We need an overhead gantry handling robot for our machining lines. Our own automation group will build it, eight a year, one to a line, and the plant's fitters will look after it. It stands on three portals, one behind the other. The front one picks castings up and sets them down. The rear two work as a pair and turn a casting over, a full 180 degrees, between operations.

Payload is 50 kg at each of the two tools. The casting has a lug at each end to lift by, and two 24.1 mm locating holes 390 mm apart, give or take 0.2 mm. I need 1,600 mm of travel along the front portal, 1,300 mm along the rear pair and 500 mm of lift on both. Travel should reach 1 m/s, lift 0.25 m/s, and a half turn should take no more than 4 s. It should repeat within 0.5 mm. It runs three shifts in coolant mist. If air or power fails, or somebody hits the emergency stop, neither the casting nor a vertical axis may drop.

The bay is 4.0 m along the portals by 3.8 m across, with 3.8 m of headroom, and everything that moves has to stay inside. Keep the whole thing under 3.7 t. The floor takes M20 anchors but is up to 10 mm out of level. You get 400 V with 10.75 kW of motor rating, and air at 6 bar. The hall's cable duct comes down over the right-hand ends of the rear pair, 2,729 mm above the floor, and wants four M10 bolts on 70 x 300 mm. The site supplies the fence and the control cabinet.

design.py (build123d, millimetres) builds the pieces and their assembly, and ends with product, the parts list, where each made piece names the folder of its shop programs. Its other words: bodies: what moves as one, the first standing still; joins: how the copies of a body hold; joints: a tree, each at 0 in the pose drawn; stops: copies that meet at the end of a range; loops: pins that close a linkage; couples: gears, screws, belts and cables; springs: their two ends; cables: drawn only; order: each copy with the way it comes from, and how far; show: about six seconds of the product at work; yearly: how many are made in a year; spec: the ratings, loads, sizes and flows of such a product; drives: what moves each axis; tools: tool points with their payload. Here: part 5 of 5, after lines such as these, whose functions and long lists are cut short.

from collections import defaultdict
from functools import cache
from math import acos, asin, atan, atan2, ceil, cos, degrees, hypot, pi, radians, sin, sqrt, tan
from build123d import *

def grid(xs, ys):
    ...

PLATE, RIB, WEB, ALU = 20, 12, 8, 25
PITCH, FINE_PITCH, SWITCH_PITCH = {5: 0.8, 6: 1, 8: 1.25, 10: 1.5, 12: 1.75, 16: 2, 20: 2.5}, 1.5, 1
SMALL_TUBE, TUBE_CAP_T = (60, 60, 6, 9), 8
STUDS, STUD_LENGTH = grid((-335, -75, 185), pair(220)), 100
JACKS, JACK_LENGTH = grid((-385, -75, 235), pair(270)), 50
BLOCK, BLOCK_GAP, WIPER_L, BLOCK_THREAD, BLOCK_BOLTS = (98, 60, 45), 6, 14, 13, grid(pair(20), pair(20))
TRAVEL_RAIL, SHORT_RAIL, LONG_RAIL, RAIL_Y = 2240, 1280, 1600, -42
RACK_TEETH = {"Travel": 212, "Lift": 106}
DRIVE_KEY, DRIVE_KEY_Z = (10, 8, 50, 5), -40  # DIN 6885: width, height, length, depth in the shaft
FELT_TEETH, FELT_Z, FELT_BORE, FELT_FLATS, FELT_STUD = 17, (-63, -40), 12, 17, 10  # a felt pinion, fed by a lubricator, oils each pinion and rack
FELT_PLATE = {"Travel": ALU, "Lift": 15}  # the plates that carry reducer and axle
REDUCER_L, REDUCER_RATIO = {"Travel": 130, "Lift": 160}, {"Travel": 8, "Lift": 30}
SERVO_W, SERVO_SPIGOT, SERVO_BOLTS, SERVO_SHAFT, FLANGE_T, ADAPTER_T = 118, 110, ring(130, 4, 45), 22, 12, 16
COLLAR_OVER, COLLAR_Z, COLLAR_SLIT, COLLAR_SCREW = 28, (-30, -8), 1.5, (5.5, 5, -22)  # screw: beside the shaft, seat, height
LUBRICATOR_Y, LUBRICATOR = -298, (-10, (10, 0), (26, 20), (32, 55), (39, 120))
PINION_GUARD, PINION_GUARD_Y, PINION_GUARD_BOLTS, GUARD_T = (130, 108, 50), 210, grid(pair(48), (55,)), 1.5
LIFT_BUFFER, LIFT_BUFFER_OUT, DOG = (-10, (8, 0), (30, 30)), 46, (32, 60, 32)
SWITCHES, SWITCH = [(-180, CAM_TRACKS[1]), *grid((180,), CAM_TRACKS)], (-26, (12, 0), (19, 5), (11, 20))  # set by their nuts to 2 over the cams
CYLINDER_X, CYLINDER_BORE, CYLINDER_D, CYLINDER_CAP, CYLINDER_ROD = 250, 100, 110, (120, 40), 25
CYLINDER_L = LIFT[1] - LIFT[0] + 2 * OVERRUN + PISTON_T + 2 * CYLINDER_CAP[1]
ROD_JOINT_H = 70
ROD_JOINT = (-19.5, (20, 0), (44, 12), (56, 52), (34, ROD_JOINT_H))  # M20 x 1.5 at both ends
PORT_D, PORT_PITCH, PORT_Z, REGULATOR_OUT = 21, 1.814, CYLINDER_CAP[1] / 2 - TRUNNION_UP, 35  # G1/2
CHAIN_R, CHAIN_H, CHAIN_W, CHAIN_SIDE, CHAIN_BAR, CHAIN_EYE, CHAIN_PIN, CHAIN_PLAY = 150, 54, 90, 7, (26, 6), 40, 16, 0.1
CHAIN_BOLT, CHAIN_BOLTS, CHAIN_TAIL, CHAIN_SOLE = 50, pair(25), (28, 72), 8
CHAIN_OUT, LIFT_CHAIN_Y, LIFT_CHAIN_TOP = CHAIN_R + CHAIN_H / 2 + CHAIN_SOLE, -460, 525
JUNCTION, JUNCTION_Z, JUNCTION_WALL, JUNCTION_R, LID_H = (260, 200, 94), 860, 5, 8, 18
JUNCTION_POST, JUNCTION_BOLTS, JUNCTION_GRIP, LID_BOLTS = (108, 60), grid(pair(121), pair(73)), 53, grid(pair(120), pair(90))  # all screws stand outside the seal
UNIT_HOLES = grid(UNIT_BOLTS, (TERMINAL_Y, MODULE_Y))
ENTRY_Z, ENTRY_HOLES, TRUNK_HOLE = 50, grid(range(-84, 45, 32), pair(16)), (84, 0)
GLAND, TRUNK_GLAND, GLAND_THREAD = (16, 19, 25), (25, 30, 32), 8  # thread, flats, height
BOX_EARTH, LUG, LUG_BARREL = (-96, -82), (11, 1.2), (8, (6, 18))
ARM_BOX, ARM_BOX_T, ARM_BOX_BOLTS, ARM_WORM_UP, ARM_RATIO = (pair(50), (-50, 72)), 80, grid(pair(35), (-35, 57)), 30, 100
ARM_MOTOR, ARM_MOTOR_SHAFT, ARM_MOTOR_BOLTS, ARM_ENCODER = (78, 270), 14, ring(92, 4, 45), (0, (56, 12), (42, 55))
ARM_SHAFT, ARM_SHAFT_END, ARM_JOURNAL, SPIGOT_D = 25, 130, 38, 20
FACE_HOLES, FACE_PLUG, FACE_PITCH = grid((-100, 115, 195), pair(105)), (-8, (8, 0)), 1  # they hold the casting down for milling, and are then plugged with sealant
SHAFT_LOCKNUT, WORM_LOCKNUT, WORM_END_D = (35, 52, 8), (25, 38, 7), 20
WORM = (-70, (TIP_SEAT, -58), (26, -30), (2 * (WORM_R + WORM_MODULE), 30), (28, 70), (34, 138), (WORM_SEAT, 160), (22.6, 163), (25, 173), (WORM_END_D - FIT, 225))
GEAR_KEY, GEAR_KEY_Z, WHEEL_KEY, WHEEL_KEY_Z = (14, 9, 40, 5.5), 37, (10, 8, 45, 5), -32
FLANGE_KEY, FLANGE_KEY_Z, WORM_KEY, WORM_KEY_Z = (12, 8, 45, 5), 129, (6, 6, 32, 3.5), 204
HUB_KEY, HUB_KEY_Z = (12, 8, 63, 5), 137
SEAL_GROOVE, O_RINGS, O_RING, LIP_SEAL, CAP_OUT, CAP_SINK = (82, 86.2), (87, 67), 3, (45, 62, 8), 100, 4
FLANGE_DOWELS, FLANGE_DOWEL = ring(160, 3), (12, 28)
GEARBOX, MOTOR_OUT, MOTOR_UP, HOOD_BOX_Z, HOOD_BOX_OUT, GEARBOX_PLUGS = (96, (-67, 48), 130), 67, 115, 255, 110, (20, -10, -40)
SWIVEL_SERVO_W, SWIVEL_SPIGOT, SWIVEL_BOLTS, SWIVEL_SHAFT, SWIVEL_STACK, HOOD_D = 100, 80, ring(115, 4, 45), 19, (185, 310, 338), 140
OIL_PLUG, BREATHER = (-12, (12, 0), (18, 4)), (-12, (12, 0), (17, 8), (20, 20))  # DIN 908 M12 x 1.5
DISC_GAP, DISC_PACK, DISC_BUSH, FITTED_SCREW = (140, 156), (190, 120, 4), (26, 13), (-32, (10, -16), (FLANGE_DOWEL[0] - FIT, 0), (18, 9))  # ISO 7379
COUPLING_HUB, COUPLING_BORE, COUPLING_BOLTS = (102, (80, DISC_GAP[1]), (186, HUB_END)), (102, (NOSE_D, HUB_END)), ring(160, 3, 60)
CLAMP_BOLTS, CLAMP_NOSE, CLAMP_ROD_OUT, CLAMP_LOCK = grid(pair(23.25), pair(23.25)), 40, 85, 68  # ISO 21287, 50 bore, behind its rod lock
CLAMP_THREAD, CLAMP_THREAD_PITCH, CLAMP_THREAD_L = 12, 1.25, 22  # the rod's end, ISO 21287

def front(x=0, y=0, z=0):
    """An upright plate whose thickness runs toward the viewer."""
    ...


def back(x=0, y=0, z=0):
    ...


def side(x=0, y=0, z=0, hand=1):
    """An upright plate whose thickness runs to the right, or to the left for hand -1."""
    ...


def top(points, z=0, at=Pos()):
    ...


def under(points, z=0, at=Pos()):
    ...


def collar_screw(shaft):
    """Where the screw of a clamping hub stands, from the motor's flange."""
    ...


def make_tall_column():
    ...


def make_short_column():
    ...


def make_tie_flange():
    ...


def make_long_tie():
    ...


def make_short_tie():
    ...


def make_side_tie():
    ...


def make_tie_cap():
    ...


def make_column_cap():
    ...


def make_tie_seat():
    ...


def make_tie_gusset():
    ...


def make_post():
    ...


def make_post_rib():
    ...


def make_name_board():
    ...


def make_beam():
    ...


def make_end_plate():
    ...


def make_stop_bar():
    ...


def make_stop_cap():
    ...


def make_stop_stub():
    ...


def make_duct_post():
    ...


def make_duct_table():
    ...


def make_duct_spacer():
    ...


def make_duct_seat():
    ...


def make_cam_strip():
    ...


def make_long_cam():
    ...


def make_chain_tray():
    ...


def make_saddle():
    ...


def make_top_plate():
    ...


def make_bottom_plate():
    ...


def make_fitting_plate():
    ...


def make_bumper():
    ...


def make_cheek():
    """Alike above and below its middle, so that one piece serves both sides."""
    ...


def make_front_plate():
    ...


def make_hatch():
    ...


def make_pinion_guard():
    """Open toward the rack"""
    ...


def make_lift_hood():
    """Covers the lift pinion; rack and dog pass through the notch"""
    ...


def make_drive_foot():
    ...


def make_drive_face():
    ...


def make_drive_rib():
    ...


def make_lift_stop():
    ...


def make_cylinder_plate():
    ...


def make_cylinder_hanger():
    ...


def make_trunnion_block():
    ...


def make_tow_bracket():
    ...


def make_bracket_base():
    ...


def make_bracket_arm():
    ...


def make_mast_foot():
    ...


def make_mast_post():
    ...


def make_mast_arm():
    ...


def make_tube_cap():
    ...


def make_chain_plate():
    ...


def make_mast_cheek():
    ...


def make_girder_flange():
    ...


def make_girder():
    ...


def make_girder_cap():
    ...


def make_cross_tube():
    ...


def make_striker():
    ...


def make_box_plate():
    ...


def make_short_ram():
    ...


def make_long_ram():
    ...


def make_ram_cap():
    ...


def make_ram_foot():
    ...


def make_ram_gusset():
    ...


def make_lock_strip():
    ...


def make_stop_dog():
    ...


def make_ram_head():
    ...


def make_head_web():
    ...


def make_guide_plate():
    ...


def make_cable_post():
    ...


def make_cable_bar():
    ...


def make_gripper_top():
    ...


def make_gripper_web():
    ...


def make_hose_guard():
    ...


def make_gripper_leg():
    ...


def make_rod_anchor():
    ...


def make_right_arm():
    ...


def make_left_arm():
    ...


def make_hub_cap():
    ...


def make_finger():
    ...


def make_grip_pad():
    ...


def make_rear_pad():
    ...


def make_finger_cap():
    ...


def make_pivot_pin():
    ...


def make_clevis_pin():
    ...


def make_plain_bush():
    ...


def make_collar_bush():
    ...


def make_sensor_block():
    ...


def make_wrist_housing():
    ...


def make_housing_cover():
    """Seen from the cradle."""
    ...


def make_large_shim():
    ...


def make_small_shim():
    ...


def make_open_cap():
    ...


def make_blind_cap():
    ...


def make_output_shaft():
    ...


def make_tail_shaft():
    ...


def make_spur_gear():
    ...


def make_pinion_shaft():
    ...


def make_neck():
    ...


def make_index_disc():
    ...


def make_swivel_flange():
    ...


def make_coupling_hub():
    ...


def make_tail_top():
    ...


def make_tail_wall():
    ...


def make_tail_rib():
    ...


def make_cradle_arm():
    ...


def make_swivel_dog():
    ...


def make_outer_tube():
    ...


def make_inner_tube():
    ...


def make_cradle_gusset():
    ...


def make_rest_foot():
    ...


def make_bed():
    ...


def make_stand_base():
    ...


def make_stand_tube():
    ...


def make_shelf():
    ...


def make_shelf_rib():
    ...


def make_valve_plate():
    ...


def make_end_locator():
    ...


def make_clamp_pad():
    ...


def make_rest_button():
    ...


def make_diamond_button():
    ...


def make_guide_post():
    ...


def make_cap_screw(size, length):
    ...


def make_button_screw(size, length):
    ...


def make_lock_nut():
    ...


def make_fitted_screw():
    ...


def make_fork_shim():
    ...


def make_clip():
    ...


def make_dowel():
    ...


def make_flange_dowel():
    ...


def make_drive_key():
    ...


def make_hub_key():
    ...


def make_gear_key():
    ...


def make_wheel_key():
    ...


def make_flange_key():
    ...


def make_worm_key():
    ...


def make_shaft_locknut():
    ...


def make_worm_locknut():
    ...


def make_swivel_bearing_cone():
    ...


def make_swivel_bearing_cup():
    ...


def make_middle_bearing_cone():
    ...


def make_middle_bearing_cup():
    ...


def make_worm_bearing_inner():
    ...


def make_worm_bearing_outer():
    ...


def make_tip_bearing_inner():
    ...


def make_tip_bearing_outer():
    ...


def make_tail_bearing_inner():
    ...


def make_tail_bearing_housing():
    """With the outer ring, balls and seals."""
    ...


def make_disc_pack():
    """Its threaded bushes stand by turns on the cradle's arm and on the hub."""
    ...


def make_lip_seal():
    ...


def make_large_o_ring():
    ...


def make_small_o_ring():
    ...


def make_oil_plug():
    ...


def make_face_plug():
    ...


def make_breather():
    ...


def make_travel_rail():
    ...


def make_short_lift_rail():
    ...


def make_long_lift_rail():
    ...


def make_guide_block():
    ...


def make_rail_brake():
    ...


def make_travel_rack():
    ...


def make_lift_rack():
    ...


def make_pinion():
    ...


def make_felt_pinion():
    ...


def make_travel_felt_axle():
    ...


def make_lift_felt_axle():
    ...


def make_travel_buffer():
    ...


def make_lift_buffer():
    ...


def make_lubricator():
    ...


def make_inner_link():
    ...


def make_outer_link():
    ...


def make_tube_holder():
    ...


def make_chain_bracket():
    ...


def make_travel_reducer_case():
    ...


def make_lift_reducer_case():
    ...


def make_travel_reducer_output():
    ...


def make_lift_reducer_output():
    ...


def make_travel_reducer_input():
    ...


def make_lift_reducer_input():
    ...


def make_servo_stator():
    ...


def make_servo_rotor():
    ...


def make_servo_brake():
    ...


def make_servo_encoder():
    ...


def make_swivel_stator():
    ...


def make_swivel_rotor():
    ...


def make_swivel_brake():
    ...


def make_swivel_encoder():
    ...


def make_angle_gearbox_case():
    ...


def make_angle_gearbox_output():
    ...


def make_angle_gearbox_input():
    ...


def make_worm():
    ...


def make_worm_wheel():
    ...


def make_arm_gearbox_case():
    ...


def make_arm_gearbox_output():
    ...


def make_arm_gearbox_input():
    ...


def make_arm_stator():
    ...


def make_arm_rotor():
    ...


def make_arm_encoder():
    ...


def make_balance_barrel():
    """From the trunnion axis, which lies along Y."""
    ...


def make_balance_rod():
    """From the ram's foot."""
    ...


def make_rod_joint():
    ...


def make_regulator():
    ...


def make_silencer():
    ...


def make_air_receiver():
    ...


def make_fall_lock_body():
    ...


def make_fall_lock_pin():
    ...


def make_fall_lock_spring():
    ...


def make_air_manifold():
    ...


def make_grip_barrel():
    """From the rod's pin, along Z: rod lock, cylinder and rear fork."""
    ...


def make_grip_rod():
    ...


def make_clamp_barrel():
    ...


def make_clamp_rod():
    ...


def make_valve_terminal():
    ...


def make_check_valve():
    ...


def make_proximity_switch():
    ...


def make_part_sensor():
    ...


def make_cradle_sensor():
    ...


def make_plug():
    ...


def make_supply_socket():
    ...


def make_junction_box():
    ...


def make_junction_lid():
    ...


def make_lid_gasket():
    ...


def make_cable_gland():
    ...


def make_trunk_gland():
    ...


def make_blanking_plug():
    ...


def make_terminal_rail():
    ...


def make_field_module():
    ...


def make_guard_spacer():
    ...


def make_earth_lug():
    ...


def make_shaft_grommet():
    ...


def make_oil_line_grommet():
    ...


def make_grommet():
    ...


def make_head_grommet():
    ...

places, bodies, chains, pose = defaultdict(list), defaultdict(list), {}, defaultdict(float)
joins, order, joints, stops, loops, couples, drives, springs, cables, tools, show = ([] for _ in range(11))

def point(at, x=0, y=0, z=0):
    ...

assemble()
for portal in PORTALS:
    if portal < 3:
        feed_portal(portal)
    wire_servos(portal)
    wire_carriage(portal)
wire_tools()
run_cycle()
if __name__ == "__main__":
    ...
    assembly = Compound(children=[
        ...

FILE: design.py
        *[at * make_supply_socket() for at in places["Supply socket"]],  # Supply socket
        *[at * make_earth_lug() for at in places["Earth lug"]],  # Earth lug
        *[at * make_tall_column() for at in places["Tall column"]],  # Tall column
        *[at * make_short_column() for at in places["Short column"]],  # Short column
        *[at * make_column_cap() for at in places["Column cap"]],  # Column cap
        *[at * make_tie_gusset() for at in places["Tie gusset"]],  # Tie gusset
        *[at * make_long_tie() for at in places["Long tie"]],  # Long tie
        *[at * make_tie_flange() for at in places["Tie flange"]],  # Tie flange
        *[at * make_short_tie() for at in places["Short tie"]],  # Short tie
        *[at * make_side_tie() for at in places["Side tie"]],  # Side tie
        *[at * make_tie_cap() for at in places["Tie cap"]],  # Tie cap
        *[at * make_tie_seat() for at in places["Tie seat"]],  # Tie seat
        *[at * make_post() for at in places["Post"]],  # Post
        *[at * make_post_rib() for at in places["Post rib"]],  # Post rib
        *[at * make_beam() for at in places["Beam"]],  # Beam
        *[at * make_travel_rail() for at in places["Travel rail"]],  # Travel rail
        *[at * make_guide_block() for at in places["Guide block"]],  # Guide block
        *[at * make_travel_rack() for at in places["Travel rack"]],  # Travel rack
        *[at * make_cam_strip() for at in places["Cam strip"]],  # Cam strip
        *[at * make_long_cam() for at in places["Long cam"]],  # Long cam
        *[at * make_chain_tray() for at in places["Chain tray"]],  # Chain tray
        *[at * make_air_receiver() for at in places["Air receiver"]],  # Air receiver
        *[at * make_duct_post() for at in places["Duct post"]],  # Duct post
        *[at * make_duct_table() for at in places["Duct table"]],  # Duct table
        *[at * make_duct_spacer() for at in places["Duct spacer"]],  # Duct spacer
        *[at * make_duct_seat() for at in places["Duct seat"]],  # Duct seat
        *[at * make_end_plate() for at in places["End plate"]],  # End plate
        *[at * make_stop_bar() for at in places["Stop bar"]],  # Stop bar
        *[at * make_stop_cap() for at in places["Stop cap"]],  # Stop cap
        *[at * make_travel_buffer() for at in places["Travel buffer"]],  # Travel buffer
        *[at * make_stop_stub() for at in places["Stop stub"]],  # Stop stub
        *[at * make_name_board() for at in places["Name board"]],  # Name board
        *[at * make_saddle() for at in places["Saddle"]],  # Saddle
        *[at * make_lift_stop() for at in places["Lift stop"]],  # Lift stop
        *[at * make_lift_buffer() for at in places["Lift buffer"]],  # Lift buffer
        *[at * make_proximity_switch() for at in places["Proximity switch"]],  # Proximity switch
        *[at * make_cheek() for at in places["Cheek"]],  # Cheek
        *[at * make_top_plate() for at in places["Top plate"]],  # Top plate
        *[at * make_fitting_plate() for at in places["Fitting plate"]],  # Fitting plate
        *[at * make_bottom_plate() for at in places["Bottom plate"]],  # Bottom plate
        *[at * make_bumper() for at in places["Bumper"]],  # Bumper
        *[at * make_lubricator() for at in places["Lubricator"]],  # Lubricator
        *[at * make_drive_foot() for at in places["Drive foot"]],  # Drive foot
        *[at * make_drive_face() for at in places["Drive face"]],  # Drive face
        *[at * make_drive_rib() for at in places["Drive rib"]],  # Drive rib
        *[at * make_travel_reducer_case() for at in places["Travel reducer case"]],  # Travel reducer case
        *[at * make_travel_reducer_output() for at in places["Travel reducer output"]],  # Travel reducer output
        *[at * make_travel_reducer_input() for at in places["Travel reducer input"]],  # Travel reducer input
        *[at * make_drive_key() for at in places["Drive key"]],  # Drive key
        *[at * make_pinion() for at in places["Pinion"]],  # Pinion
        *[at * make_travel_felt_axle() for at in places["Travel felt axle"]],  # Travel felt axle
        *[at * make_felt_pinion() for at in places["Travel felt pinion"]],  # Travel felt pinion
        *[at * make_lift_felt_axle() for at in places["Lift felt axle"]],  # Lift felt axle
        *[at * make_felt_pinion() for at in places["Lift felt pinion"]],  # Lift felt pinion
        *[at * make_servo_stator() for at in places["Servo stator"]],  # Servo stator
        *[at * make_servo_rotor() for at in places["Servo rotor"]],  # Servo rotor
        *[at * make_servo_brake() for at in places["Servo brake"]],  # Servo brake
        *[at * make_servo_encoder() for at in places["Servo encoder"]],  # Servo encoder
        *[at * make_guard_spacer() for at in places["Guard spacer"]],  # Guard spacer
        *[at * make_pinion_guard() for at in places["Pinion guard"]],  # Pinion guard
        *[at * make_oil_line_grommet() for at in places["Oil line grommet"]],  # Oil line grommet
        *[at * make_lift_reducer_case() for at in places["Lift reducer case"]],  # Lift reducer case
        *[at * make_lift_reducer_output() for at in places["Lift reducer output"]],  # Lift reducer output
        *[at * make_lift_reducer_input() for at in places["Lift reducer input"]],  # Lift reducer input
        *[at * make_lift_hood() for at in places["Lift hood"]],  # Lift hood
        *[at * make_air_manifold() for at in places["Air manifold"]],  # Air manifold
        *[at * make_ram_foot() for at in places["Ram foot"]],  # Ram foot
        *[at * make_short_ram() for at in places["Short ram"]],  # Short ram
        *[at * make_ram_cap() for at in places["Ram cap"]],  # Ram cap
        *[at * make_ram_gusset() for at in places["Ram gusset"]],  # Ram gusset
        *[at * make_short_lift_rail() for at in places["Short lift rail"]],  # Short lift rail
        *[at * make_rail_brake() for at in places["Rail brake"]],  # Rail brake
        *[at * make_lift_rack() for at in places["Lift rack"]],  # Lift rack
        *[at * make_stop_dog() for at in places["Stop dog"]],  # Stop dog
        *[at * make_lock_strip() for at in places["Lock strip"]],  # Lock strip
        *[at * make_grommet() for at in places["Grommet"]],  # Grommet
        *[at * make_front_plate() for at in places["Front plate"]],  # Front plate
        *[at * make_hatch() for at in places["Hatch"]],  # Hatch
        *[at * make_fall_lock_body() for at in places["Fall lock body"]],  # Fall lock body
        *[at * make_fall_lock_pin() for at in places["Fall lock pin"]],  # Fall lock pin
        *[at * make_fall_lock_spring() for at in places["Fall lock spring"]],  # Fall lock spring
        *[at * make_balance_barrel() for at in places["Balance barrel"]],  # Balance barrel
        *[at * make_balance_rod() for at in places["Balance rod"]],  # Balance rod
        *[at * make_rod_joint() for at in places["Rod joint"]],  # Rod joint
        *[at * make_regulator() for at in places["Regulator"]],  # Regulator
        *[at * make_silencer() for at in places["Silencer"]],  # Silencer
        *[at * make_trunnion_block() for at in places["Trunnion block"]],  # Trunnion block
        *[at * make_cylinder_plate() for at in places["Cylinder plate"]],  # Cylinder plate
        *[at * make_long_ram() for at in places["Long ram"]],  # Long ram
        *[at * make_cable_post() for at in places["Cable post"]],  # Cable post
        *[at * make_cable_bar() for at in places["Cable bar"]],  # Cable bar
        *[at * make_long_lift_rail() for at in places["Long lift rail"]],  # Long lift rail
        *[at * make_cylinder_hanger() for at in places["Cylinder hanger"]],  # Cylinder hanger
        *[at * make_mast_foot() for at in places["Mast foot"]],  # Mast foot
        *[at * make_mast_post() for at in places["Mast post"]],  # Mast post
        *[at * make_tube_cap() for at in places["Tube cap"]],  # Tube cap
        *[at * make_mast_arm() for at in places["Mast arm"]],  # Mast arm
        *[at * make_chain_plate() for at in places["Chain plate"]],  # Chain plate
        *[at * make_mast_cheek() for at in places["Mast cheek"]],  # Mast cheek
        *[at * make_box_plate() for at in places["Box plate"]],  # Box plate
        *[at * make_plug() for at in places["Plug"]],  # Plug
        *[at * make_junction_box() for at in places["Junction box"]],  # Junction box
        *[at * make_terminal_rail() for at in places["Terminal rail"]],  # Terminal rail
        *[at * make_field_module() for at in places["Field module"]],  # Field module
        *[at * make_blanking_plug() for at in places["Blanking plug"]],  # Blanking plug
        *[at * make_cable_gland() for at in places["Cable gland"]],  # Cable gland
        *[at * make_trunk_gland() for at in places["Trunk gland"]],  # Trunk gland
        *[at * make_lid_gasket() for at in places["Lid gasket"]],  # Lid gasket
        *[at * make_junction_lid() for at in places["Junction lid"]],  # Junction lid
        *[at * make_cross_tube() for at in places["Cross tube"]],  # Cross tube
        *[at * make_girder() for at in places["Girder"]],  # Girder
        *[at * make_girder_flange() for at in places["Girder flange"]],  # Girder flange
        *[at * make_girder_cap() for at in places["Girder cap"]],  # Girder cap
        *[at * make_striker() for at in places["Striker"]],  # Striker
        *[at * make_ram_head() for at in places["Ram head"]],  # Ram head
        *[at * make_guide_plate() for at in places["Guide plate"]],  # Guide plate
        *[at * make_head_web() for at in places["Head web"]],  # Head web
        *[at * make_head_grommet() for at in places["Head grommet"]],  # Head grommet
        *[at * make_chain_bracket() for at in places["Chain bracket"]],  # Chain bracket
        *[at * make_inner_link() for at in places["Inner link"]],  # Inner link
        *[at * make_outer_link() for at in places["Outer link"]],  # Outer link
        *[at * make_tow_bracket() for at in places["Tow bracket"]],  # Tow bracket
        *[at * make_tube_holder() for at in places["Tube holder"]],  # Tube holder
        *[at * make_bracket_base() for at in places["Bracket base"]],  # Bracket base
        *[at * make_bracket_arm() for at in places["Bracket arm"]],  # Bracket arm
        *[at * make_gripper_top() for at in places["Gripper top"]],  # Gripper top
        *[at * make_gripper_web() for at in places["Gripper web"]],  # Gripper web
        *[at * make_hose_guard() for at in places["Hose guard"]],  # Hose guard
        *[at * make_rod_anchor() for at in places["Rod anchor"]],  # Rod anchor
        *[at * make_plain_bush() for at in places["Plain bush"]],  # Plain bush
        *[at * make_right_arm() for at in places["Right arm"]],  # Right arm
        *[at * make_collar_bush() for at in places["Collar bush"]],  # Collar bush
        *[at * make_grip_pad() for at in places["Grip pad"]],  # Grip pad
        *[at * make_rear_pad() for at in places["Rear pad"]],  # Rear pad
        *[at * make_finger_cap() for at in places["Finger cap"]],  # Finger cap
        *[at * make_sensor_block() for at in places["Sensor block"]],  # Sensor block
        *[at * make_part_sensor() for at in places["Part sensor"]],  # Part sensor
        *[at * make_grip_rod() for at in places["Grip rod"]],  # Grip rod
        *[at * make_grip_barrel() for at in places["Grip barrel"]],  # Grip barrel
        *[at * make_clevis_pin() for at in places["Clevis pin"]],  # Clevis pin
        *[at * make_clip() for at in places["Clip"]],  # Clip
        *[at * make_fork_shim() for at in places["Fork shim"]],  # Fork shim
        *[at * make_pivot_pin() for at in places["Pivot pin"]],  # Pivot pin
        *[at * make_gripper_leg() for at in places["Gripper leg"]],  # Gripper leg
        *[at * make_arm_gearbox_case() for at in places["Arm gearbox case"]],  # Arm gearbox case
        *[at * make_arm_gearbox_output() for at in places["Arm gearbox output"]],  # Arm gearbox output
        *[at * make_arm_gearbox_input() for at in places["Arm gearbox input"]],  # Arm gearbox input
        *[at * make_arm_stator() for at in places["Arm stator"]],  # Arm stator
        *[at * make_arm_rotor() for at in places["Arm rotor"]],  # Arm rotor
        *[at * make_arm_encoder() for at in places["Arm encoder"]],  # Arm encoder
        *[at * make_left_arm() for at in places["Left arm"]],  # Left arm
        *[at * make_hub_cap() for at in places["Hub cap"]],  # Hub cap
        *[at * make_finger() for at in places["Finger"]],  # Finger
        *[at * make_valve_terminal() for at in places["Valve terminal"]],  # Valve terminal
        *[at * make_wrist_housing() for at in places["Wrist housing"]],  # Wrist housing
        *[at * make_oil_plug() for at in places["Oil plug"]],  # Oil plug
        *[at * make_face_plug() for at in places["Face plug"]],  # Face plug
        *[at * make_breather() for at in places["Breather"]],  # Breather
        *[at * make_output_shaft() for at in places["Output shaft"]],  # Output shaft
        *[at * make_gear_key() for at in places["Gear key"]],  # Gear key
        *[at * make_spur_gear() for at in places["Spur gear"]],  # Spur gear
        *[at * make_swivel_bearing_cone() for at in places["Swivel bearing cone"]],  # Swivel bearing cone
        *[at * make_swivel_bearing_cup() for at in places["Swivel bearing cup"]],  # Swivel bearing cup
        *[at * make_open_cap() for at in places["Open cap"]],  # Open cap
        *[at * make_large_shim() for at in places["Large shim"]],  # Large shim
        *[at * make_large_o_ring() for at in places["Large O ring"]],  # Large O ring
        *[at * make_lip_seal() for at in places["Lip seal"]],  # Lip seal
        *[at * make_pinion_shaft() for at in places["Pinion shaft"]],  # Pinion shaft
        *[at * make_wheel_key() for at in places["Wheel key"]],  # Wheel key
        *[at * make_worm_wheel() for at in places["Worm wheel"]],  # Worm wheel
        *[at * make_middle_bearing_cone() for at in places["Middle bearing cone"]],  # Middle bearing cone
        *[at * make_middle_bearing_cup() for at in places["Middle bearing cup"]],  # Middle bearing cup
        *[at * make_blind_cap() for at in places["Blind cap"]],  # Blind cap
        *[at * make_small_shim() for at in places["Small shim"]],  # Small shim
        *[at * make_small_o_ring() for at in places["Small O ring"]],  # Small O ring
        *[at * make_tip_bearing_inner() for at in places["Tip bearing inner"]],  # Tip bearing inner
        *[at * make_tip_bearing_outer() for at in places["Tip bearing outer"]],  # Tip bearing outer
        *[at * make_neck() for at in places["Neck"]],  # Neck
        *[at * make_worm() for at in places["Worm"]],  # Worm
        *[at * make_worm_bearing_inner() for at in places["Worm bearing inner"]],  # Worm bearing inner
        *[at * make_worm_bearing_outer() for at in places["Worm bearing outer"]],  # Worm bearing outer
        *[at * make_worm_locknut() for at in places["Worm locknut"]],  # Worm locknut
        *[at * make_worm_key() for at in places["Worm key"]],  # Worm key
        *[at * make_dowel() for at in places["Dowel"]],  # Dowel
        *[at * make_housing_cover() for at in places["Housing cover"]],  # Housing cover
        *[at * make_index_disc() for at in places["Index disc"]],  # Index disc
        *[at * make_hub_key() for at in places["Hub key"]],  # Hub key
        *[at * make_flange_key() for at in places["Flange key"]],  # Flange key
        *[at * make_swivel_flange() for at in places["Swivel flange"]],  # Swivel flange
        *[at * make_flange_dowel() for at in places["Flange dowel"]],  # Flange dowel
        *[at * make_shaft_locknut() for at in places["Shaft locknut"]],  # Shaft locknut
        *[at * make_angle_gearbox_case() for at in places["Angle gearbox case"]],  # Angle gearbox case
        *[at * make_angle_gearbox_output() for at in places["Angle gearbox output"]],  # Angle gearbox output
        *[at * make_angle_gearbox_input() for at in places["Angle gearbox input"]],  # Angle gearbox input
        *[at * make_swivel_stator() for at in places["Swivel stator"]],  # Swivel stator
        *[at * make_swivel_rotor() for at in places["Swivel rotor"]],  # Swivel rotor
        *[at * make_swivel_brake() for at in places["Swivel brake"]],  # Swivel brake
        *[at * make_swivel_encoder() for at in places["Swivel encoder"]],  # Swivel encoder
        *[at * make_outer_tube() for at in places["Outer tube"]],  # Outer tube
        *[at * make_cradle_arm() for at in places["Cradle arm"]],  # Cradle arm
        *[at * make_cradle_gusset() for at in places["Cradle gusset"]],  # Cradle gusset
        *[at * make_rest_foot() for at in places["Rest foot"]],  # Rest foot
        *[at * make_inner_tube() for at in places["Inner tube"]],  # Inner tube
        *[at * make_swivel_dog() for at in places["Swivel dog"]],  # Swivel dog
        *[at * make_disc_pack() for at in places["Disc pack"]],  # Disc pack
        *[at * make_fitted_screw() for at in places["Fitted screw"]],  # Fitted screw
        *[at * make_coupling_hub() for at in places["Coupling hub"]],  # Coupling hub
        *[at * make_lock_nut() for at in places["Lock nut"]],  # Lock nut
        *[at * make_tail_wall() for at in places["Tail wall"]],  # Tail wall
        *[at * make_tail_top() for at in places["Tail top"]],  # Tail top
        *[at * make_tail_rib() for at in places["Tail rib"]],  # Tail rib
        *[at * make_lift_buffer() for at in places["Swivel buffer"]],  # Swivel buffer
        *[at * make_tail_bearing_housing() for at in places["Tail bearing housing"]],  # Tail bearing housing
        *[at * make_tail_bearing_inner() for at in places["Tail bearing inner"]],  # Tail bearing inner
        *[at * make_tail_shaft() for at in places["Tail shaft"]],  # Tail shaft
        *[at * make_shaft_grommet() for at in places["Shaft grommet"]],  # Shaft grommet
        *[at * make_bed() for at in places["Bed"]],  # Bed
        *[at * make_guide_post() for at in places["Guide post"]],  # Guide post
        *[at * make_rest_button() for at in places["Rest button"]],  # Rest button
        *[at * make_diamond_button() for at in places["Diamond button"]],  # Diamond button
        *[at * make_stand_base() for at in places["Stand base"]],  # Stand base
        *[at * make_end_locator() for at in places["End locator"]],  # End locator
        *[at * make_stand_base() for at in places["Dark stand base"]],  # Dark stand base
        *[at * make_end_locator() for at in places["Dark end locator"]],  # Dark end locator
        *[at * make_stand_tube() for at in places["Stand tube"]],  # Stand tube
        *[at * make_shelf() for at in places["Shelf"]],  # Shelf
        *[at * make_shelf_rib() for at in places["Shelf rib"]],  # Shelf rib
        *[at * make_check_valve() for at in places["Check valve"]],  # Check valve
        *[at * make_clamp_barrel() for at in places["Clamp barrel"]],  # Clamp barrel
        *[at * make_clamp_rod() for at in places["Clamp rod"]],  # Clamp rod
        *[at * make_clamp_pad() for at in places["Clamp pad"]],  # Clamp pad
        *[at * make_stand_tube() for at in places["Dark stand tube"]],  # Dark stand tube
        *[at * make_tube_cap() for at in places["Dark tube cap"]],  # Dark tube cap
        *[at * make_shelf() for at in places["Dark shelf"]],  # Dark shelf
        *[at * make_shelf_rib() for at in places["Dark shelf rib"]],  # Dark shelf rib
        *[at * make_valve_plate() for at in places["Valve plate"]],  # Valve plate
        *[at * make_cradle_sensor() for at in places["Cradle sensor"]],  # Cradle sensor
        *[at * make_button_screw(6, 10) for at in places["Button screw M6x10"]],  # Button screw M6x10
        *[at * make_button_screw(6, 12) for at in places["Button screw M6x12"]],  # Button screw M6x12
        *[at * make_button_screw(6, 16) for at in places["Button screw M6x16"]],  # Button screw M6x16
        *[at * make_button_screw(6, 20) for at in places["Button screw M6x20"]],  # Button screw M6x20
        *[at * make_cap_screw(5, 16) for at in places["Cap screw M5x16"]],  # Cap screw M5x16
        *[at * make_cap_screw(5, 65) for at in places["Cap screw M5x65"]],  # Cap screw M5x65
        *[at * make_cap_screw(6, 12) for at in places["Cap screw M6x12"]],  # Cap screw M6x12
        *[at * make_cap_screw(6, 16) for at in places["Cap screw M6x16"]],  # Cap screw M6x16
        *[at * make_cap_screw(6, 20) for at in places["Cap screw M6x20"]],  # Cap screw M6x20
        *[at * make_cap_screw(6, 60) for at in places["Cap screw M6x60"]],  # Cap screw M6x60
        *[at * make_cap_screw(8, 20) for at in places["Cap screw M8x20"]],  # Cap screw M8x20
        *[at * make_cap_screw(8, 25) for at in places["Cap screw M8x25"]],  # Cap screw M8x25
        *[at * make_cap_screw(8, 30) for at in places["Cap screw M8x30"]],  # Cap screw M8x30
        *[at * make_cap_screw(8, 35) for at in places["Cap screw M8x35"]],  # Cap screw M8x35
        *[at * make_cap_screw(8, 40) for at in places["Cap screw M8x40"]],  # Cap screw M8x40
        *[at * make_cap_screw(8, 45) for at in places["Cap screw M8x45"]],  # Cap screw M8x45
        *[at * make_cap_screw(8, 50) for at in places["Cap screw M8x50"]],  # Cap screw M8x50
        *[at * make_cap_screw(10, 30) for at in places["Cap screw M10x30"]],  # Cap screw M10x30
        *[at * make_cap_screw(10, 35) for at in places["Cap screw M10x35"]],  # Cap screw M10x35
        *[at * make_cap_screw(10, 45) for at in places["Cap screw M10x45"]],  # Cap screw M10x45
        *[at * make_cap_screw(12, 20) for at in places["Cap screw M12x20"]],  # Cap screw M12x20
        *[at * make_cap_screw(12, 35) for at in places["Cap screw M12x35"]],  # Cap screw M12x35
        *[at * make_cap_screw(12, 45) for at in places["Cap screw M12x45"]],  # Cap screw M12x45
        *[at * make_cap_screw(16, 45) for at in places["Cap screw M16x45"]],  # Cap screw M16x45
    ])

# The list of pieces

WHITE, ORANGE, DARK, GREY = "#eceee6 paint", "#f29a42 paint", "#1d1e22 paint", "#a9b0b2 paint"
S235, S355, C45, ALLOY = "mild steel S235", "structural steel S355", "steel C45", "aluminium 6061-T6"
pieces = {}


def made(material, finish, names):
    for name in names.split(", "):
        pieces[name] = {"folder": name.lower().removeprefix("dark ").replace(" ", "_"), "material": material, "finish": finish}


def bought(name, what, finish="steel", grams=None, material="steel", threads=None):
    pieces[name] = {"bought": what, "finish": finish}
    if grams:
        pieces[name].update(grams=grams, material=material)
    if threads:
        pieces[name]["threads"] = threads


def tapped(spots, size, depth, pitch=None, male=False):
    return [{"male": male, "d": size, "pitch": pitch or PITCH[size], "from": point(spot), "to": point(spot, z=-depth)} for spot in spots]


def stem(size, length, pitch=None, z=0):
    return tapped([Pos(0, 0, z)], size, length, pitch, True)


def collar_thread(shaft):
    return tapped([collar_screw(shaft) * Pos(0, 0, -COLLAR_SCREW[1] - COLLAR_SLIT / 2)], 5, 14)


made(S355, WHITE, "Front column, Tall column, Short column, Long tie, Short tie, Side tie, Post, Stop bar, Stop stub, Duct post, Duct spacer")
made(S235, WHITE, "Floor plate, Foot plate, Tall gusset, Short gusset, Head plate, Knee side, Knee strip, Knee nose, Post rib, Socket pad, Cable eye")
made(S235, WHITE, "Tie pad, Tie flange, Tie cap, Column cap, Tie seat, Tie gusset, End plate, Stop cap, Duct table, Duct seat")
made(S355, ORANGE, "Short ram, Long ram, Mast post, Mast arm, Girder, Cross tube, Striker, Swivel dog, Outer tube, Inner tube, Rest foot, Stand tube")
made(S235, ORANGE, "Drive foot, Drive face, Drive rib, Bracket base, Bracket arm, Mast foot, Mast cheek, Tube cap, Chain plate, Girder flange, Girder cap, Box plate")
made(S235, ORANGE, "Tow bracket, Ram cap, Ram foot, Ram gusset, Ram head, Head web, Guide plate, Cable post, Cable bar, Gripper top, Gripper web, Hose guard")
made("cast iron", ORANGE, "Wrist housing")
made(S235, ORANGE, "Housing cover, Tail top, Tail wall, Tail rib")
made(S235, ORANGE, "Cradle arm, Cradle gusset, Stand base, Shelf, Shelf rib, End locator")
made(C45, ORANGE, "Open cap, Blind cap, Neck, Swivel flange, Coupling hub")
made(ALLOY, ORANGE, "Cylinder plate, Cylinder hanger, Trunnion block")

made(S235, DARK, "Name board, Gripper leg, Bed, Dark stand base, Dark end locator, Dark tube cap, Dark shelf, Dark shelf rib, Valve plate")
made(S355, DARK, "Dark stand tube")
made("aluminium 6063-T6", "aluminium", "Beam")
made(ALLOY, "aluminium", "Saddle, Top plate, Bottom plate, Cheek, Front plate, Hatch, Hub cap")
made("aluminium 7075-T6", "aluminium", "Left arm")
made("aluminium 7075-T6", "#1d1e22 anodised", "Right arm, Rod anchor")
made(ALLOY, "#1d1e22 anodised", "Sensor block")
made(S235, "blackened steel", "Cam strip, Long cam")
made(C45, "blackened steel", "Lift stop, Stop dog, Bumper, Finger, Grip pad, Rear pad, Finger cap, Index disc, Clamp pad, Guide post")
made(C45, "zinc steel", "Rest button, Diamond button")
made(S355, "zinc steel", "Lock strip")
made("alloy steel 42CrMo4", "steel", "Output shaft, Tail shaft, Spur gear")
made("case-hardening steel 16MnCr5", "steel", "Pinion shaft, Pivot pin, Clevis pin")
made("phosphor bronze", "bronze", "Plain bush, Collar bush")
made("galvanised steel DX51D", "zinc steel", "Chain tray")
made("steel DC01", GREY, "Pinion guard, Lift hood")
made("steel DC01", "steel", "Large shim, Small shim, Fitting plate")

# Screws are of class 10.9. They, the locknuts and the rod ends are set with medium threadlocker.
for screw in places:
    if screw.startswith(("Cap screw", "Button screw")):
        bought(screw, f"{'ISO4762' if screw.startswith('Cap') else 'ISO7380'} {screw.split()[-1]}", "zinc steel")
bought("Fitted screw", "shoulder screw ISO 7379 12x16, M10, 12.9", "blackened steel", 38, threads=stem(10, FITTED_SCREW[1][1] - FITTED_SCREW[0], z=FITTED_SCREW[1][1]))
bought("Jack screw", f"ISO4017 M12x{JACK_LENGTH}", "zinc steel")
bought("Stud", f"ROD M20x{STUD_LENGTH}", "blackened steel")
bought("Nut", "ISO4032 M20", "blackened steel")
bought("Lock nut", "ISO4032 M12", "zinc steel")
bought("Fork shim", "shim ring DIN 988 16x22x2", grams=3)
bought("Clip", "DIN6799 12")
bought("Dowel", "ISO2338 10x24")
bought("Flange dowel", "ISO2338 12x28")
for use, (width, height, length, _) in dict(Drive=DRIVE_KEY, Hub=HUB_KEY, Gear=GEAR_KEY, Wheel=WHEEL_KEY, Flange=FLANGE_KEY, Worm=WORM_KEY).items():
    bought(f"{use} key", f"parallel key DIN 6885 A {width}x{height}x{length}", grams=round(width * height * length * 0.0073))
bought("Shaft locknut", "locknut KM7, M35x1.5", grams=60, threads=tapped(under([(0, 0)]), SHAFT_LOCKNUT[0], SHAFT_LOCKNUT[2], FINE_PITCH))
bought("Worm locknut", "locknut KM5, M25x1.5", grams=30, threads=tapped(under([(0, 0)]), WORM_LOCKNUT[0], WORM_LOCKNUT[2], FINE_PITCH))
for ring_name, grams in (("cone", 220), ("cup", 120)):
    bought(f"Swivel bearing {ring_name}", "taper roller bearing 32009, 45x75x20", grams=grams)
    bought(f"Middle bearing {ring_name}", "taper roller bearing 32006, 30x55x17", grams=grams // 2)
for ring_name, grams in (("inner", 60), ("outer", 120)):
    bought(f"Worm bearing {ring_name}", "double row angular contact ball bearing 3305 2RS, 25x62x25.4", grams=2 * grams)
    bought(f"Tip bearing {ring_name}", "BEARING 6004")
TAIL_UNIT = "flanged housing with sealed self-aligning ball bearing, 45 bore, wide inner ring, tilts 1.5 degrees, floats 5 each way"
bought("Tail bearing housing", TAIL_UNIT, DARK, 2300, "cast iron")
bought("Tail bearing inner", TAIL_UNIT, grams=400)
bought("Disc pack", "disc pack of a single-flex steel coupling, six bushes on 160, 1600 Nm, tilts 1 degree", grams=700, threads=tapped(under(FLANGE_DOWELS, DISC_GAP[0]) + top(COUPLING_BOLTS, DISC_GAP[1]), 10, DISC_BUSH[1]))
bought("Worm", "worm of a matched set 15:1, 80 centres, module 4, two starts, case-hardened, flanks and seats ground", grams=1650,
       threads=stem(WORM_LOCKNUT[0], WORM[-2][1] - WORM[-3][1], FINE_PITCH, WORM[-2][1]))
bought("Worm wheel", "throated worm wheel of a matched set 15:1, 80 centres, module 4, 30 teeth, CuSn12Ni, 400 Nm", "bronze", 3500, "phosphor bronze")
for kind, teeth in RACK_TEETH.items():
    bought(f"{kind} rack", f"rack module 3, 29x29, {teeth} teeth, induction hardened and ground", grams=55 * teeth)
    for part_name, finish, grams, material in (("axle", "zinc steel", 65, "steel"), ("pinion", "#d8d2c0 plastic", 15, "felt")):
        bought(f"{kind} felt {part_name}", f"felt lubricating pinion module 3, 17 teeth, on a {'short' if kind == 'Travel' else 'long'} M8 axle with side inlet", finish, grams, material)
    pieces[f"{kind} felt axle"]["threads"] = stem(8, FELT_STUD, z=FELT_STUD - FELT_PLATE[kind])
bought("Pinion", "pinion module 3, 20 teeth, 32 bore with keyway, case-hardened and ground", grams=680)
bought("Lip seal", "radial shaft seal DIN 3760 45x62x8 NBR", "black rubber", 20, "rubber NBR")
bought("Large O ring", f"ORING {O_RINGS[0]}x{O_RING}", "black rubber")
bought("Small O ring", f"ORING {O_RINGS[1]}x{O_RING}", "black rubber")
bought("Oil plug", "screw plug DIN 908 M12x1.5 with captive seal", "zinc steel", 16, threads=stem(12, -OIL_PLUG[0], FINE_PITCH))
bought("Face plug", "taper plug DIN 906 M8x1", "blackened steel", 2, threads=stem(FACE_PLUG[1][0], -FACE_PLUG[0], FACE_PITCH))
bought("Breather", "filler and breather plug M12x1.5 with valve and captive seal", "brass", 30, "brass", stem(12, -BREATHER[0], FINE_PITCH))
for rail_name, length in (("Travel rail", TRAVEL_RAIL), ("Short lift rail", SHORT_RAIL), ("Long lift rail", LONG_RAIL)):
    bought(rail_name, f"linear guide rail, size 30, {length} long", grams=round(4.5 * length))
BLOCK_THREADS = tapped(top(BLOCK_BOLTS, BLOCK[2]), 8, BLOCK_THREAD)
bought("Guide block", "linear guide block, size 30, 38 kN, sealed, self-lubricating from oil reservoirs in its end caps", grams=880, threads=BLOCK_THREADS)
bought("Rail brake", "safety brake for a size 30 rail, 2500 N, closed by springs, opened by air at 5.5 bar", "blackened steel", 1900, threads=BLOCK_THREADS)
bought("Travel buffer", "polyurethane buffer 60x70 on a steel M12 stud", "#e8e0bc plastic", 190, "polyurethane", stem(12, RIB))
for use in ("Lift", "Swivel"):
    bought(f"{use} buffer", "polyurethane buffer 30x30 on a steel M8 stud", "#e8e0bc plastic", 30, "polyurethane", stem(8, -LIFT_BUFFER[0]))
bought("Lubricator", "single point lubricator 60 cm3 on an M10 adapter with side outlet", "white plastic", 130, "PA6", stem(10, -LUBRICATOR[0]))
ENERGY_CHAIN = "energy chain 42x76, radius 150, with end brackets"
bought("Inner link", ENERGY_CHAIN, "black plastic", 110, "PA6-GF30")
bought("Outer link", ENERGY_CHAIN, "black plastic", 110, "PA6-GF30")
bought("Tube holder", "holder with strain relief for an energy tube 54", "black plastic", 140, "PA6-GF30", tapped(under(grid((0,), CHAIN_BOLTS)), 6, RIB))
bought("Chain bracket", ENERGY_CHAIN, "black plastic", 150, "PA6-GF30", tapped([front(CHAIN_BOLT, CHAIN_R - CHAIN_OUT, z) for z in CHAIN_BOLTS], 6, CHAIN_SOLE + 2))
for kind, length in REDUCER_L.items():
    what = f"low backlash planetary reducer, size 115, {REDUCER_RATIO[kind]}:1"
    bought(f"{kind} reducer case", what, DARK, 28 * length, threads=tapped(top(SERVO_BOLTS, length), 8, ADAPTER_T))
    bought(f"{kind} reducer output", what, grams=19 * length)
    bought(f"{kind} reducer input", what, grams=500, threads=collar_thread(SERVO_SHAFT))
SERVO = "AC servo motor 400 V 1.5 kW 4.8 Nm 3000 rpm with 24 V 9 Nm brake and absolute encoder on one hybrid socket"
for part_name, finish, grams in (("stator", DARK, 5200), ("rotor", "steel", 2300), ("brake", DARK, 1100), ("encoder", DARK, 400)):
    bought(f"Servo {part_name}", SERVO, finish, grams)
SWIVEL_SERVO = "AC servo motor 400 V 1 kW 3.2 Nm 3000 rpm with 24 V 6 Nm brake and absolute encoder"
for part_name, finish, grams in (("stator", DARK, 4200), ("rotor", "steel", 2000), ("brake", "aluminium", 1900), ("encoder", "aluminium", 500)):
    bought(f"Swivel {part_name}", SWIVEL_SERVO, finish, grams)
ANGLE_GEARBOX = "right angle bevel gearbox 5:1 with hollow shaft"
bought("Angle gearbox case", ANGLE_GEARBOX, ORANGE, 4500, "aluminium", tapped(top(SWIVEL_BOLTS, at=back(0, MOTOR_UP, MOTOR_OUT)), 8, ADAPTER_T))
bought("Angle gearbox output", ANGLE_GEARBOX, grams=1300)
bought("Angle gearbox input", ANGLE_GEARBOX, grams=700, threads=collar_thread(SWIVEL_SHAFT))
ARM_GEARBOX, ARM_SERVO = "self-locking face worm gearbox 100:1, 30 offset, hardened steel, splined shaft, 130 Nm rated, 260 Nm peak", "AC servo motor 400 V 750 W 2.39 Nm 3000 rpm with 24 V brake and encoder"
ARM_BOX_THREADS = tapped(under(ARM_BOX_BOLTS), 8, 18) + tapped(top(ARM_MOTOR_BOLTS, at=side(ARM_BOX[0][1], ARM_WORM_UP, ARM_BOX_T / 2)), 5, 10)
bought("Arm gearbox case", ARM_GEARBOX, DARK, 2000, "aluminium", ARM_BOX_THREADS)
bought("Arm gearbox output", ARM_GEARBOX, grams=750, threads=tapped([Pos(0, 0, ARM_SHAFT_END)], 8, 18))
bought("Arm gearbox input", ARM_GEARBOX, grams=250, threads=collar_thread(ARM_MOTOR_SHAFT))
for part_name, finish, grams in (("stator", DARK, 2600), ("rotor", "steel", 900), ("encoder", "#c8524a plastic", 120)):
    bought(f"Arm {part_name}", ARM_SERVO, finish, grams)
BALANCE = "air cylinder ISO 15552, 100 bore x 630 stroke, with centre trunnions MT4"
BALANCE_PORTS = [side(CYLINDER_CAP[0] / 2, 0, PORT_Z + z) for z in (0, CYLINDER_L - CYLINDER_CAP[1])]
bought("Balance barrel", BALANCE, "aluminium", 9500, "aluminium", tapped(BALANCE_PORTS, PORT_D, 16, PORT_PITCH))
bought("Balance rod", BALANCE, "chrome", 3800, threads=stem(20, 25, FINE_PITCH, ROD_JOINT_H))
bought("Rod joint", "floating joint M20x1.5", "zinc steel", 950, threads=stem(20, -ROD_JOINT[0], FINE_PITCH) + tapped([Pos(0, 0, ROD_JOINT_H)], 20, 28, FINE_PITCH))
bought("Regulator", "precision air regulator with relief and check valve, G1/2", "#a9b9d6 paint", 450, "aluminium", stem(PORT_D, 12, PORT_PITCH))
bought("Silencer", "breather filter G1/2", "black plastic", 20, "HDPE", stem(PORT_D, 12, PORT_PITCH))
bought("Air receiver", "air receiver 10 l, 11 bar, on feet", GREY, 6500)
for part_name, finish, grams in (("body", "steel", 2100), ("pin", "steel", 110), ("spring", "steel", 6)):
    bought(f"Fall lock {part_name}", "spring-extended air cylinder 32 bore x 12 stroke with hardened locking pin", finish, grams, finish)
bought("Air manifold", "air manifold with two 24 V 2 W solenoid valves that vent without power, and a pressure switch", "aluminium", 260, "aluminium")
GRIP_CYLINDER = "air cylinder 63 bore x 80 stroke with spring-applied 3200 N rod lock, forks, two position switches and, on its closing port, a regulator with check valve, locked at 4.5 bar"
CLAMP_CYLINDER = "compact air cylinder ISO 21287, 50 bore x 80 stroke, with spring-applied 1400 N rod lock and two position switches"
bought("Grip barrel", GRIP_CYLINDER, "aluminium", 3650, "aluminium")
bought("Grip rod", GRIP_CYLINDER, "blackened steel", 1700)
bought("Clamp barrel", CLAMP_CYLINDER, "aluminium", 1300, "aluminium", tapped(under(CLAMP_BOLTS), 8, 16))
bought("Clamp rod", CLAMP_CYLINDER, "chrome", 600, threads=stem(CLAMP_THREAD, CLAMP_THREAD_L, CLAMP_THREAD_PITCH, -CLAMP_ROD_OUT))
bought("Valve terminal", "fieldbus valve terminal 24 V 8 W, two bistable 5/2 valves, two 3/2 valves that vent without power, eight inputs", "#c9cbcc paint", 1200, "aluminium")
bought("Check valve", "check valve with hand vent on an M8 stud", "aluminium", 150, "aluminium", stem(8, TUBE_CAP_T))
bought("Proximity switch", "inductive proximity sensor M12x1, 4 mm range, 24 V", grams=30, threads=stem(12, -SWITCH[0], SWITCH_PITCH))
bought("Part sensor", "photoelectric sensor 24 V", "#ecd96a plastic", 60, "ABS")
bought("Cradle sensor", "light grid sensor 24 V on an M8 stud", GREY, 220, "aluminium", stem(8, TUBE_CAP_T))
bought("Plug", "heavy duty connector size 16B, 500 V 16 A, hood on surface housing", GREY, 520, "aluminium")
bought("Supply socket", "connector box IP65 with five screened M23 hybrid sockets 630 V 16 A, one for 24 V and bus, and an air coupling", GREY, 1400, "aluminium")
BOX_ENTRY = front(0, -JUNCTION[1] / 2, ENTRY_Z)
BOX_THREADS = tapped(top(LID_BOLTS, JUNCTION[2]) + top([*UNIT_HOLES, BOX_EARTH], RIB), 6, 10)
BOX_THREADS += tapped(top(ENTRY_HOLES, at=BOX_ENTRY), GLAND[0], JUNCTION_WALL, FINE_PITCH) + tapped(top([TRUNK_HOLE], at=BOX_ENTRY), TRUNK_GLAND[0], JUNCTION_WALL, FINE_PITCH)
ENCLOSURE = "die-cast enclosure 260x200x112, IP66, with bonded gasket and tapped entries"
bought("Junction box", ENCLOSURE, GREY, 2600, "aluminium", BOX_THREADS)
bought("Junction lid", "lid of a die-cast enclosure 260x200, bonded by its bare screw seats", GREY, 680, "aluminium")
bought("Lid gasket", ENCLOSURE, "black rubber", 8, "rubber NBR")
bought("Cable gland", "cable gland M16x1.5, IP68, grips 4.5 to 10", "grey plastic", 9, "PA6 V0", stem(GLAND[0], GLAND_THREAD, FINE_PITCH))
bought("Trunk gland", "cable gland M25x1.5, IP68, grips 9 to 17", "grey plastic", 22, "PA6 V0", stem(TRUNK_GLAND[0], GLAND_THREAD, FINE_PITCH))
bought("Blanking plug", "blanking plug M16x1.5 with seal, IP68", "grey plastic", 3, "PA6 V0", stem(GLAND[0], GLAND_THREAD, FINE_PITCH))
bought("Terminal rail", "28 three-level terminal blocks for 24 V, with earth, screen and 4 A fuse terminals, on a DIN rail", "grey plastic", 420, "PA6 V0")
bought("Field module", "fieldbus remote I/O module 24 V 4 W on a DIN rail", "light grey plastic", 330, "PC V0")
bought("Guard spacer", f"hexagon spacer M6x{PINION_GUARD[2]}, male and female", "zinc steel", round(0.64 * PINION_GUARD[2]),
       threads=stem(6, WEB) + tapped([Pos(0, 0, PINION_GUARD[2])], 6, 14))
bought("Earth lug", "ring cable lug 6 mm2, M6, toothed", "zinc steel", 3, "copper")
bought("Shaft grommet", "push-in cable grommet, 24 hole", "black rubber", 4, "rubber EPDM")
bought("Oil line grommet", "grommet for a 4 line, 8 hole, 1.5 wall", "black rubber", 0.3, "rubber NBR")
bought("Grommet", "cable grommet with strain relief, 44 hole, 10 wall", "black rubber", 25, "rubber EPDM")
bought("Head grommet", "push-in cable grommet, 44 hole", "black rubber", 25, "rubber EPDM")

product = {
    "name": "Three-portal gantry handling robot",
    "yearly": 8,
    "pieces": pieces,
    "bodies": bodies,
    "joins": joins,
    "joints": joints,
    "stops": stops,
    "loops": loops,
    "couples": couples,
    "springs": springs,
    "drives": drives,
    "tools": tools,
    # The cabinet, with its main switch and 25 A fuses, stands apart and feeds the sockets on left columns 1 and 2.
    #   400 V, one servo amplifier and 6 A breaker a motor: six of 3.5 A (10.5 A peak), swivel 2.5 A (7.5 A), left arm 2 A (6 A).
    #   Each servo has its own socket and screened 12 hybrid cable (three phases and earth of 1 mm2, a brake pair, a screened encoder pair), which passes no terminal.
    #     Column 1: travel 1, lift 1, left arm. Column 2: both travels, lifts 2 and 3, swivel, whose encoder pair leaves the plug on the ram's head as a cable of its own.
    #   24 V 20 A supply: eight brakes of 0.8 A, each on its amplifier's brake output; field modules, valves and sensors 3 A, with the bus in the 14 control cable, fused in the boxes.
    #   Earth: a lead and screw of its own at each socket, in each box and on each ram head, and a core to each motor. The boxes hold 24 V only.
    #   Air at 6 bar: socket, receiver, energy tube, manifold; from there to the balance regulator, the rail brakes, the fall lock and the tool's valve terminal, on the cradle through the check valve.
    #   Proximity switches, manifold valves and pressure switches: field module. Tool sensors and cylinder switches: the valve terminals' inputs, by the bus cable.
    #   The stop buttons on cabinet and teach box act on two channels: quick stop, torque off, motor brakes on, rail brakes and rod locks vented; the fall locks follow at standstill.
    #   The safety control does the same when the air fails, a carriage passes a first cam edge too fast for its braking ramp, or the rear lifts or travels part by 5.
    #   It lets the swivel pass 90 degrees only with lifts 2 and 3 at -75 or higher, and holds them there until it is back, so that clamps and sensor stay clear of the floor.
    #   The gripper's rod lock is vented as soon as the casting is gripped, and stays so until it is set down: a hard stop pushes with 280 N, the cylinder squeezes with 240.
    "cables": cables,
    "order": order,
    "show": show,
    "spec": {"grams": 3000000, "volts": 400, "watts": 10750},
}
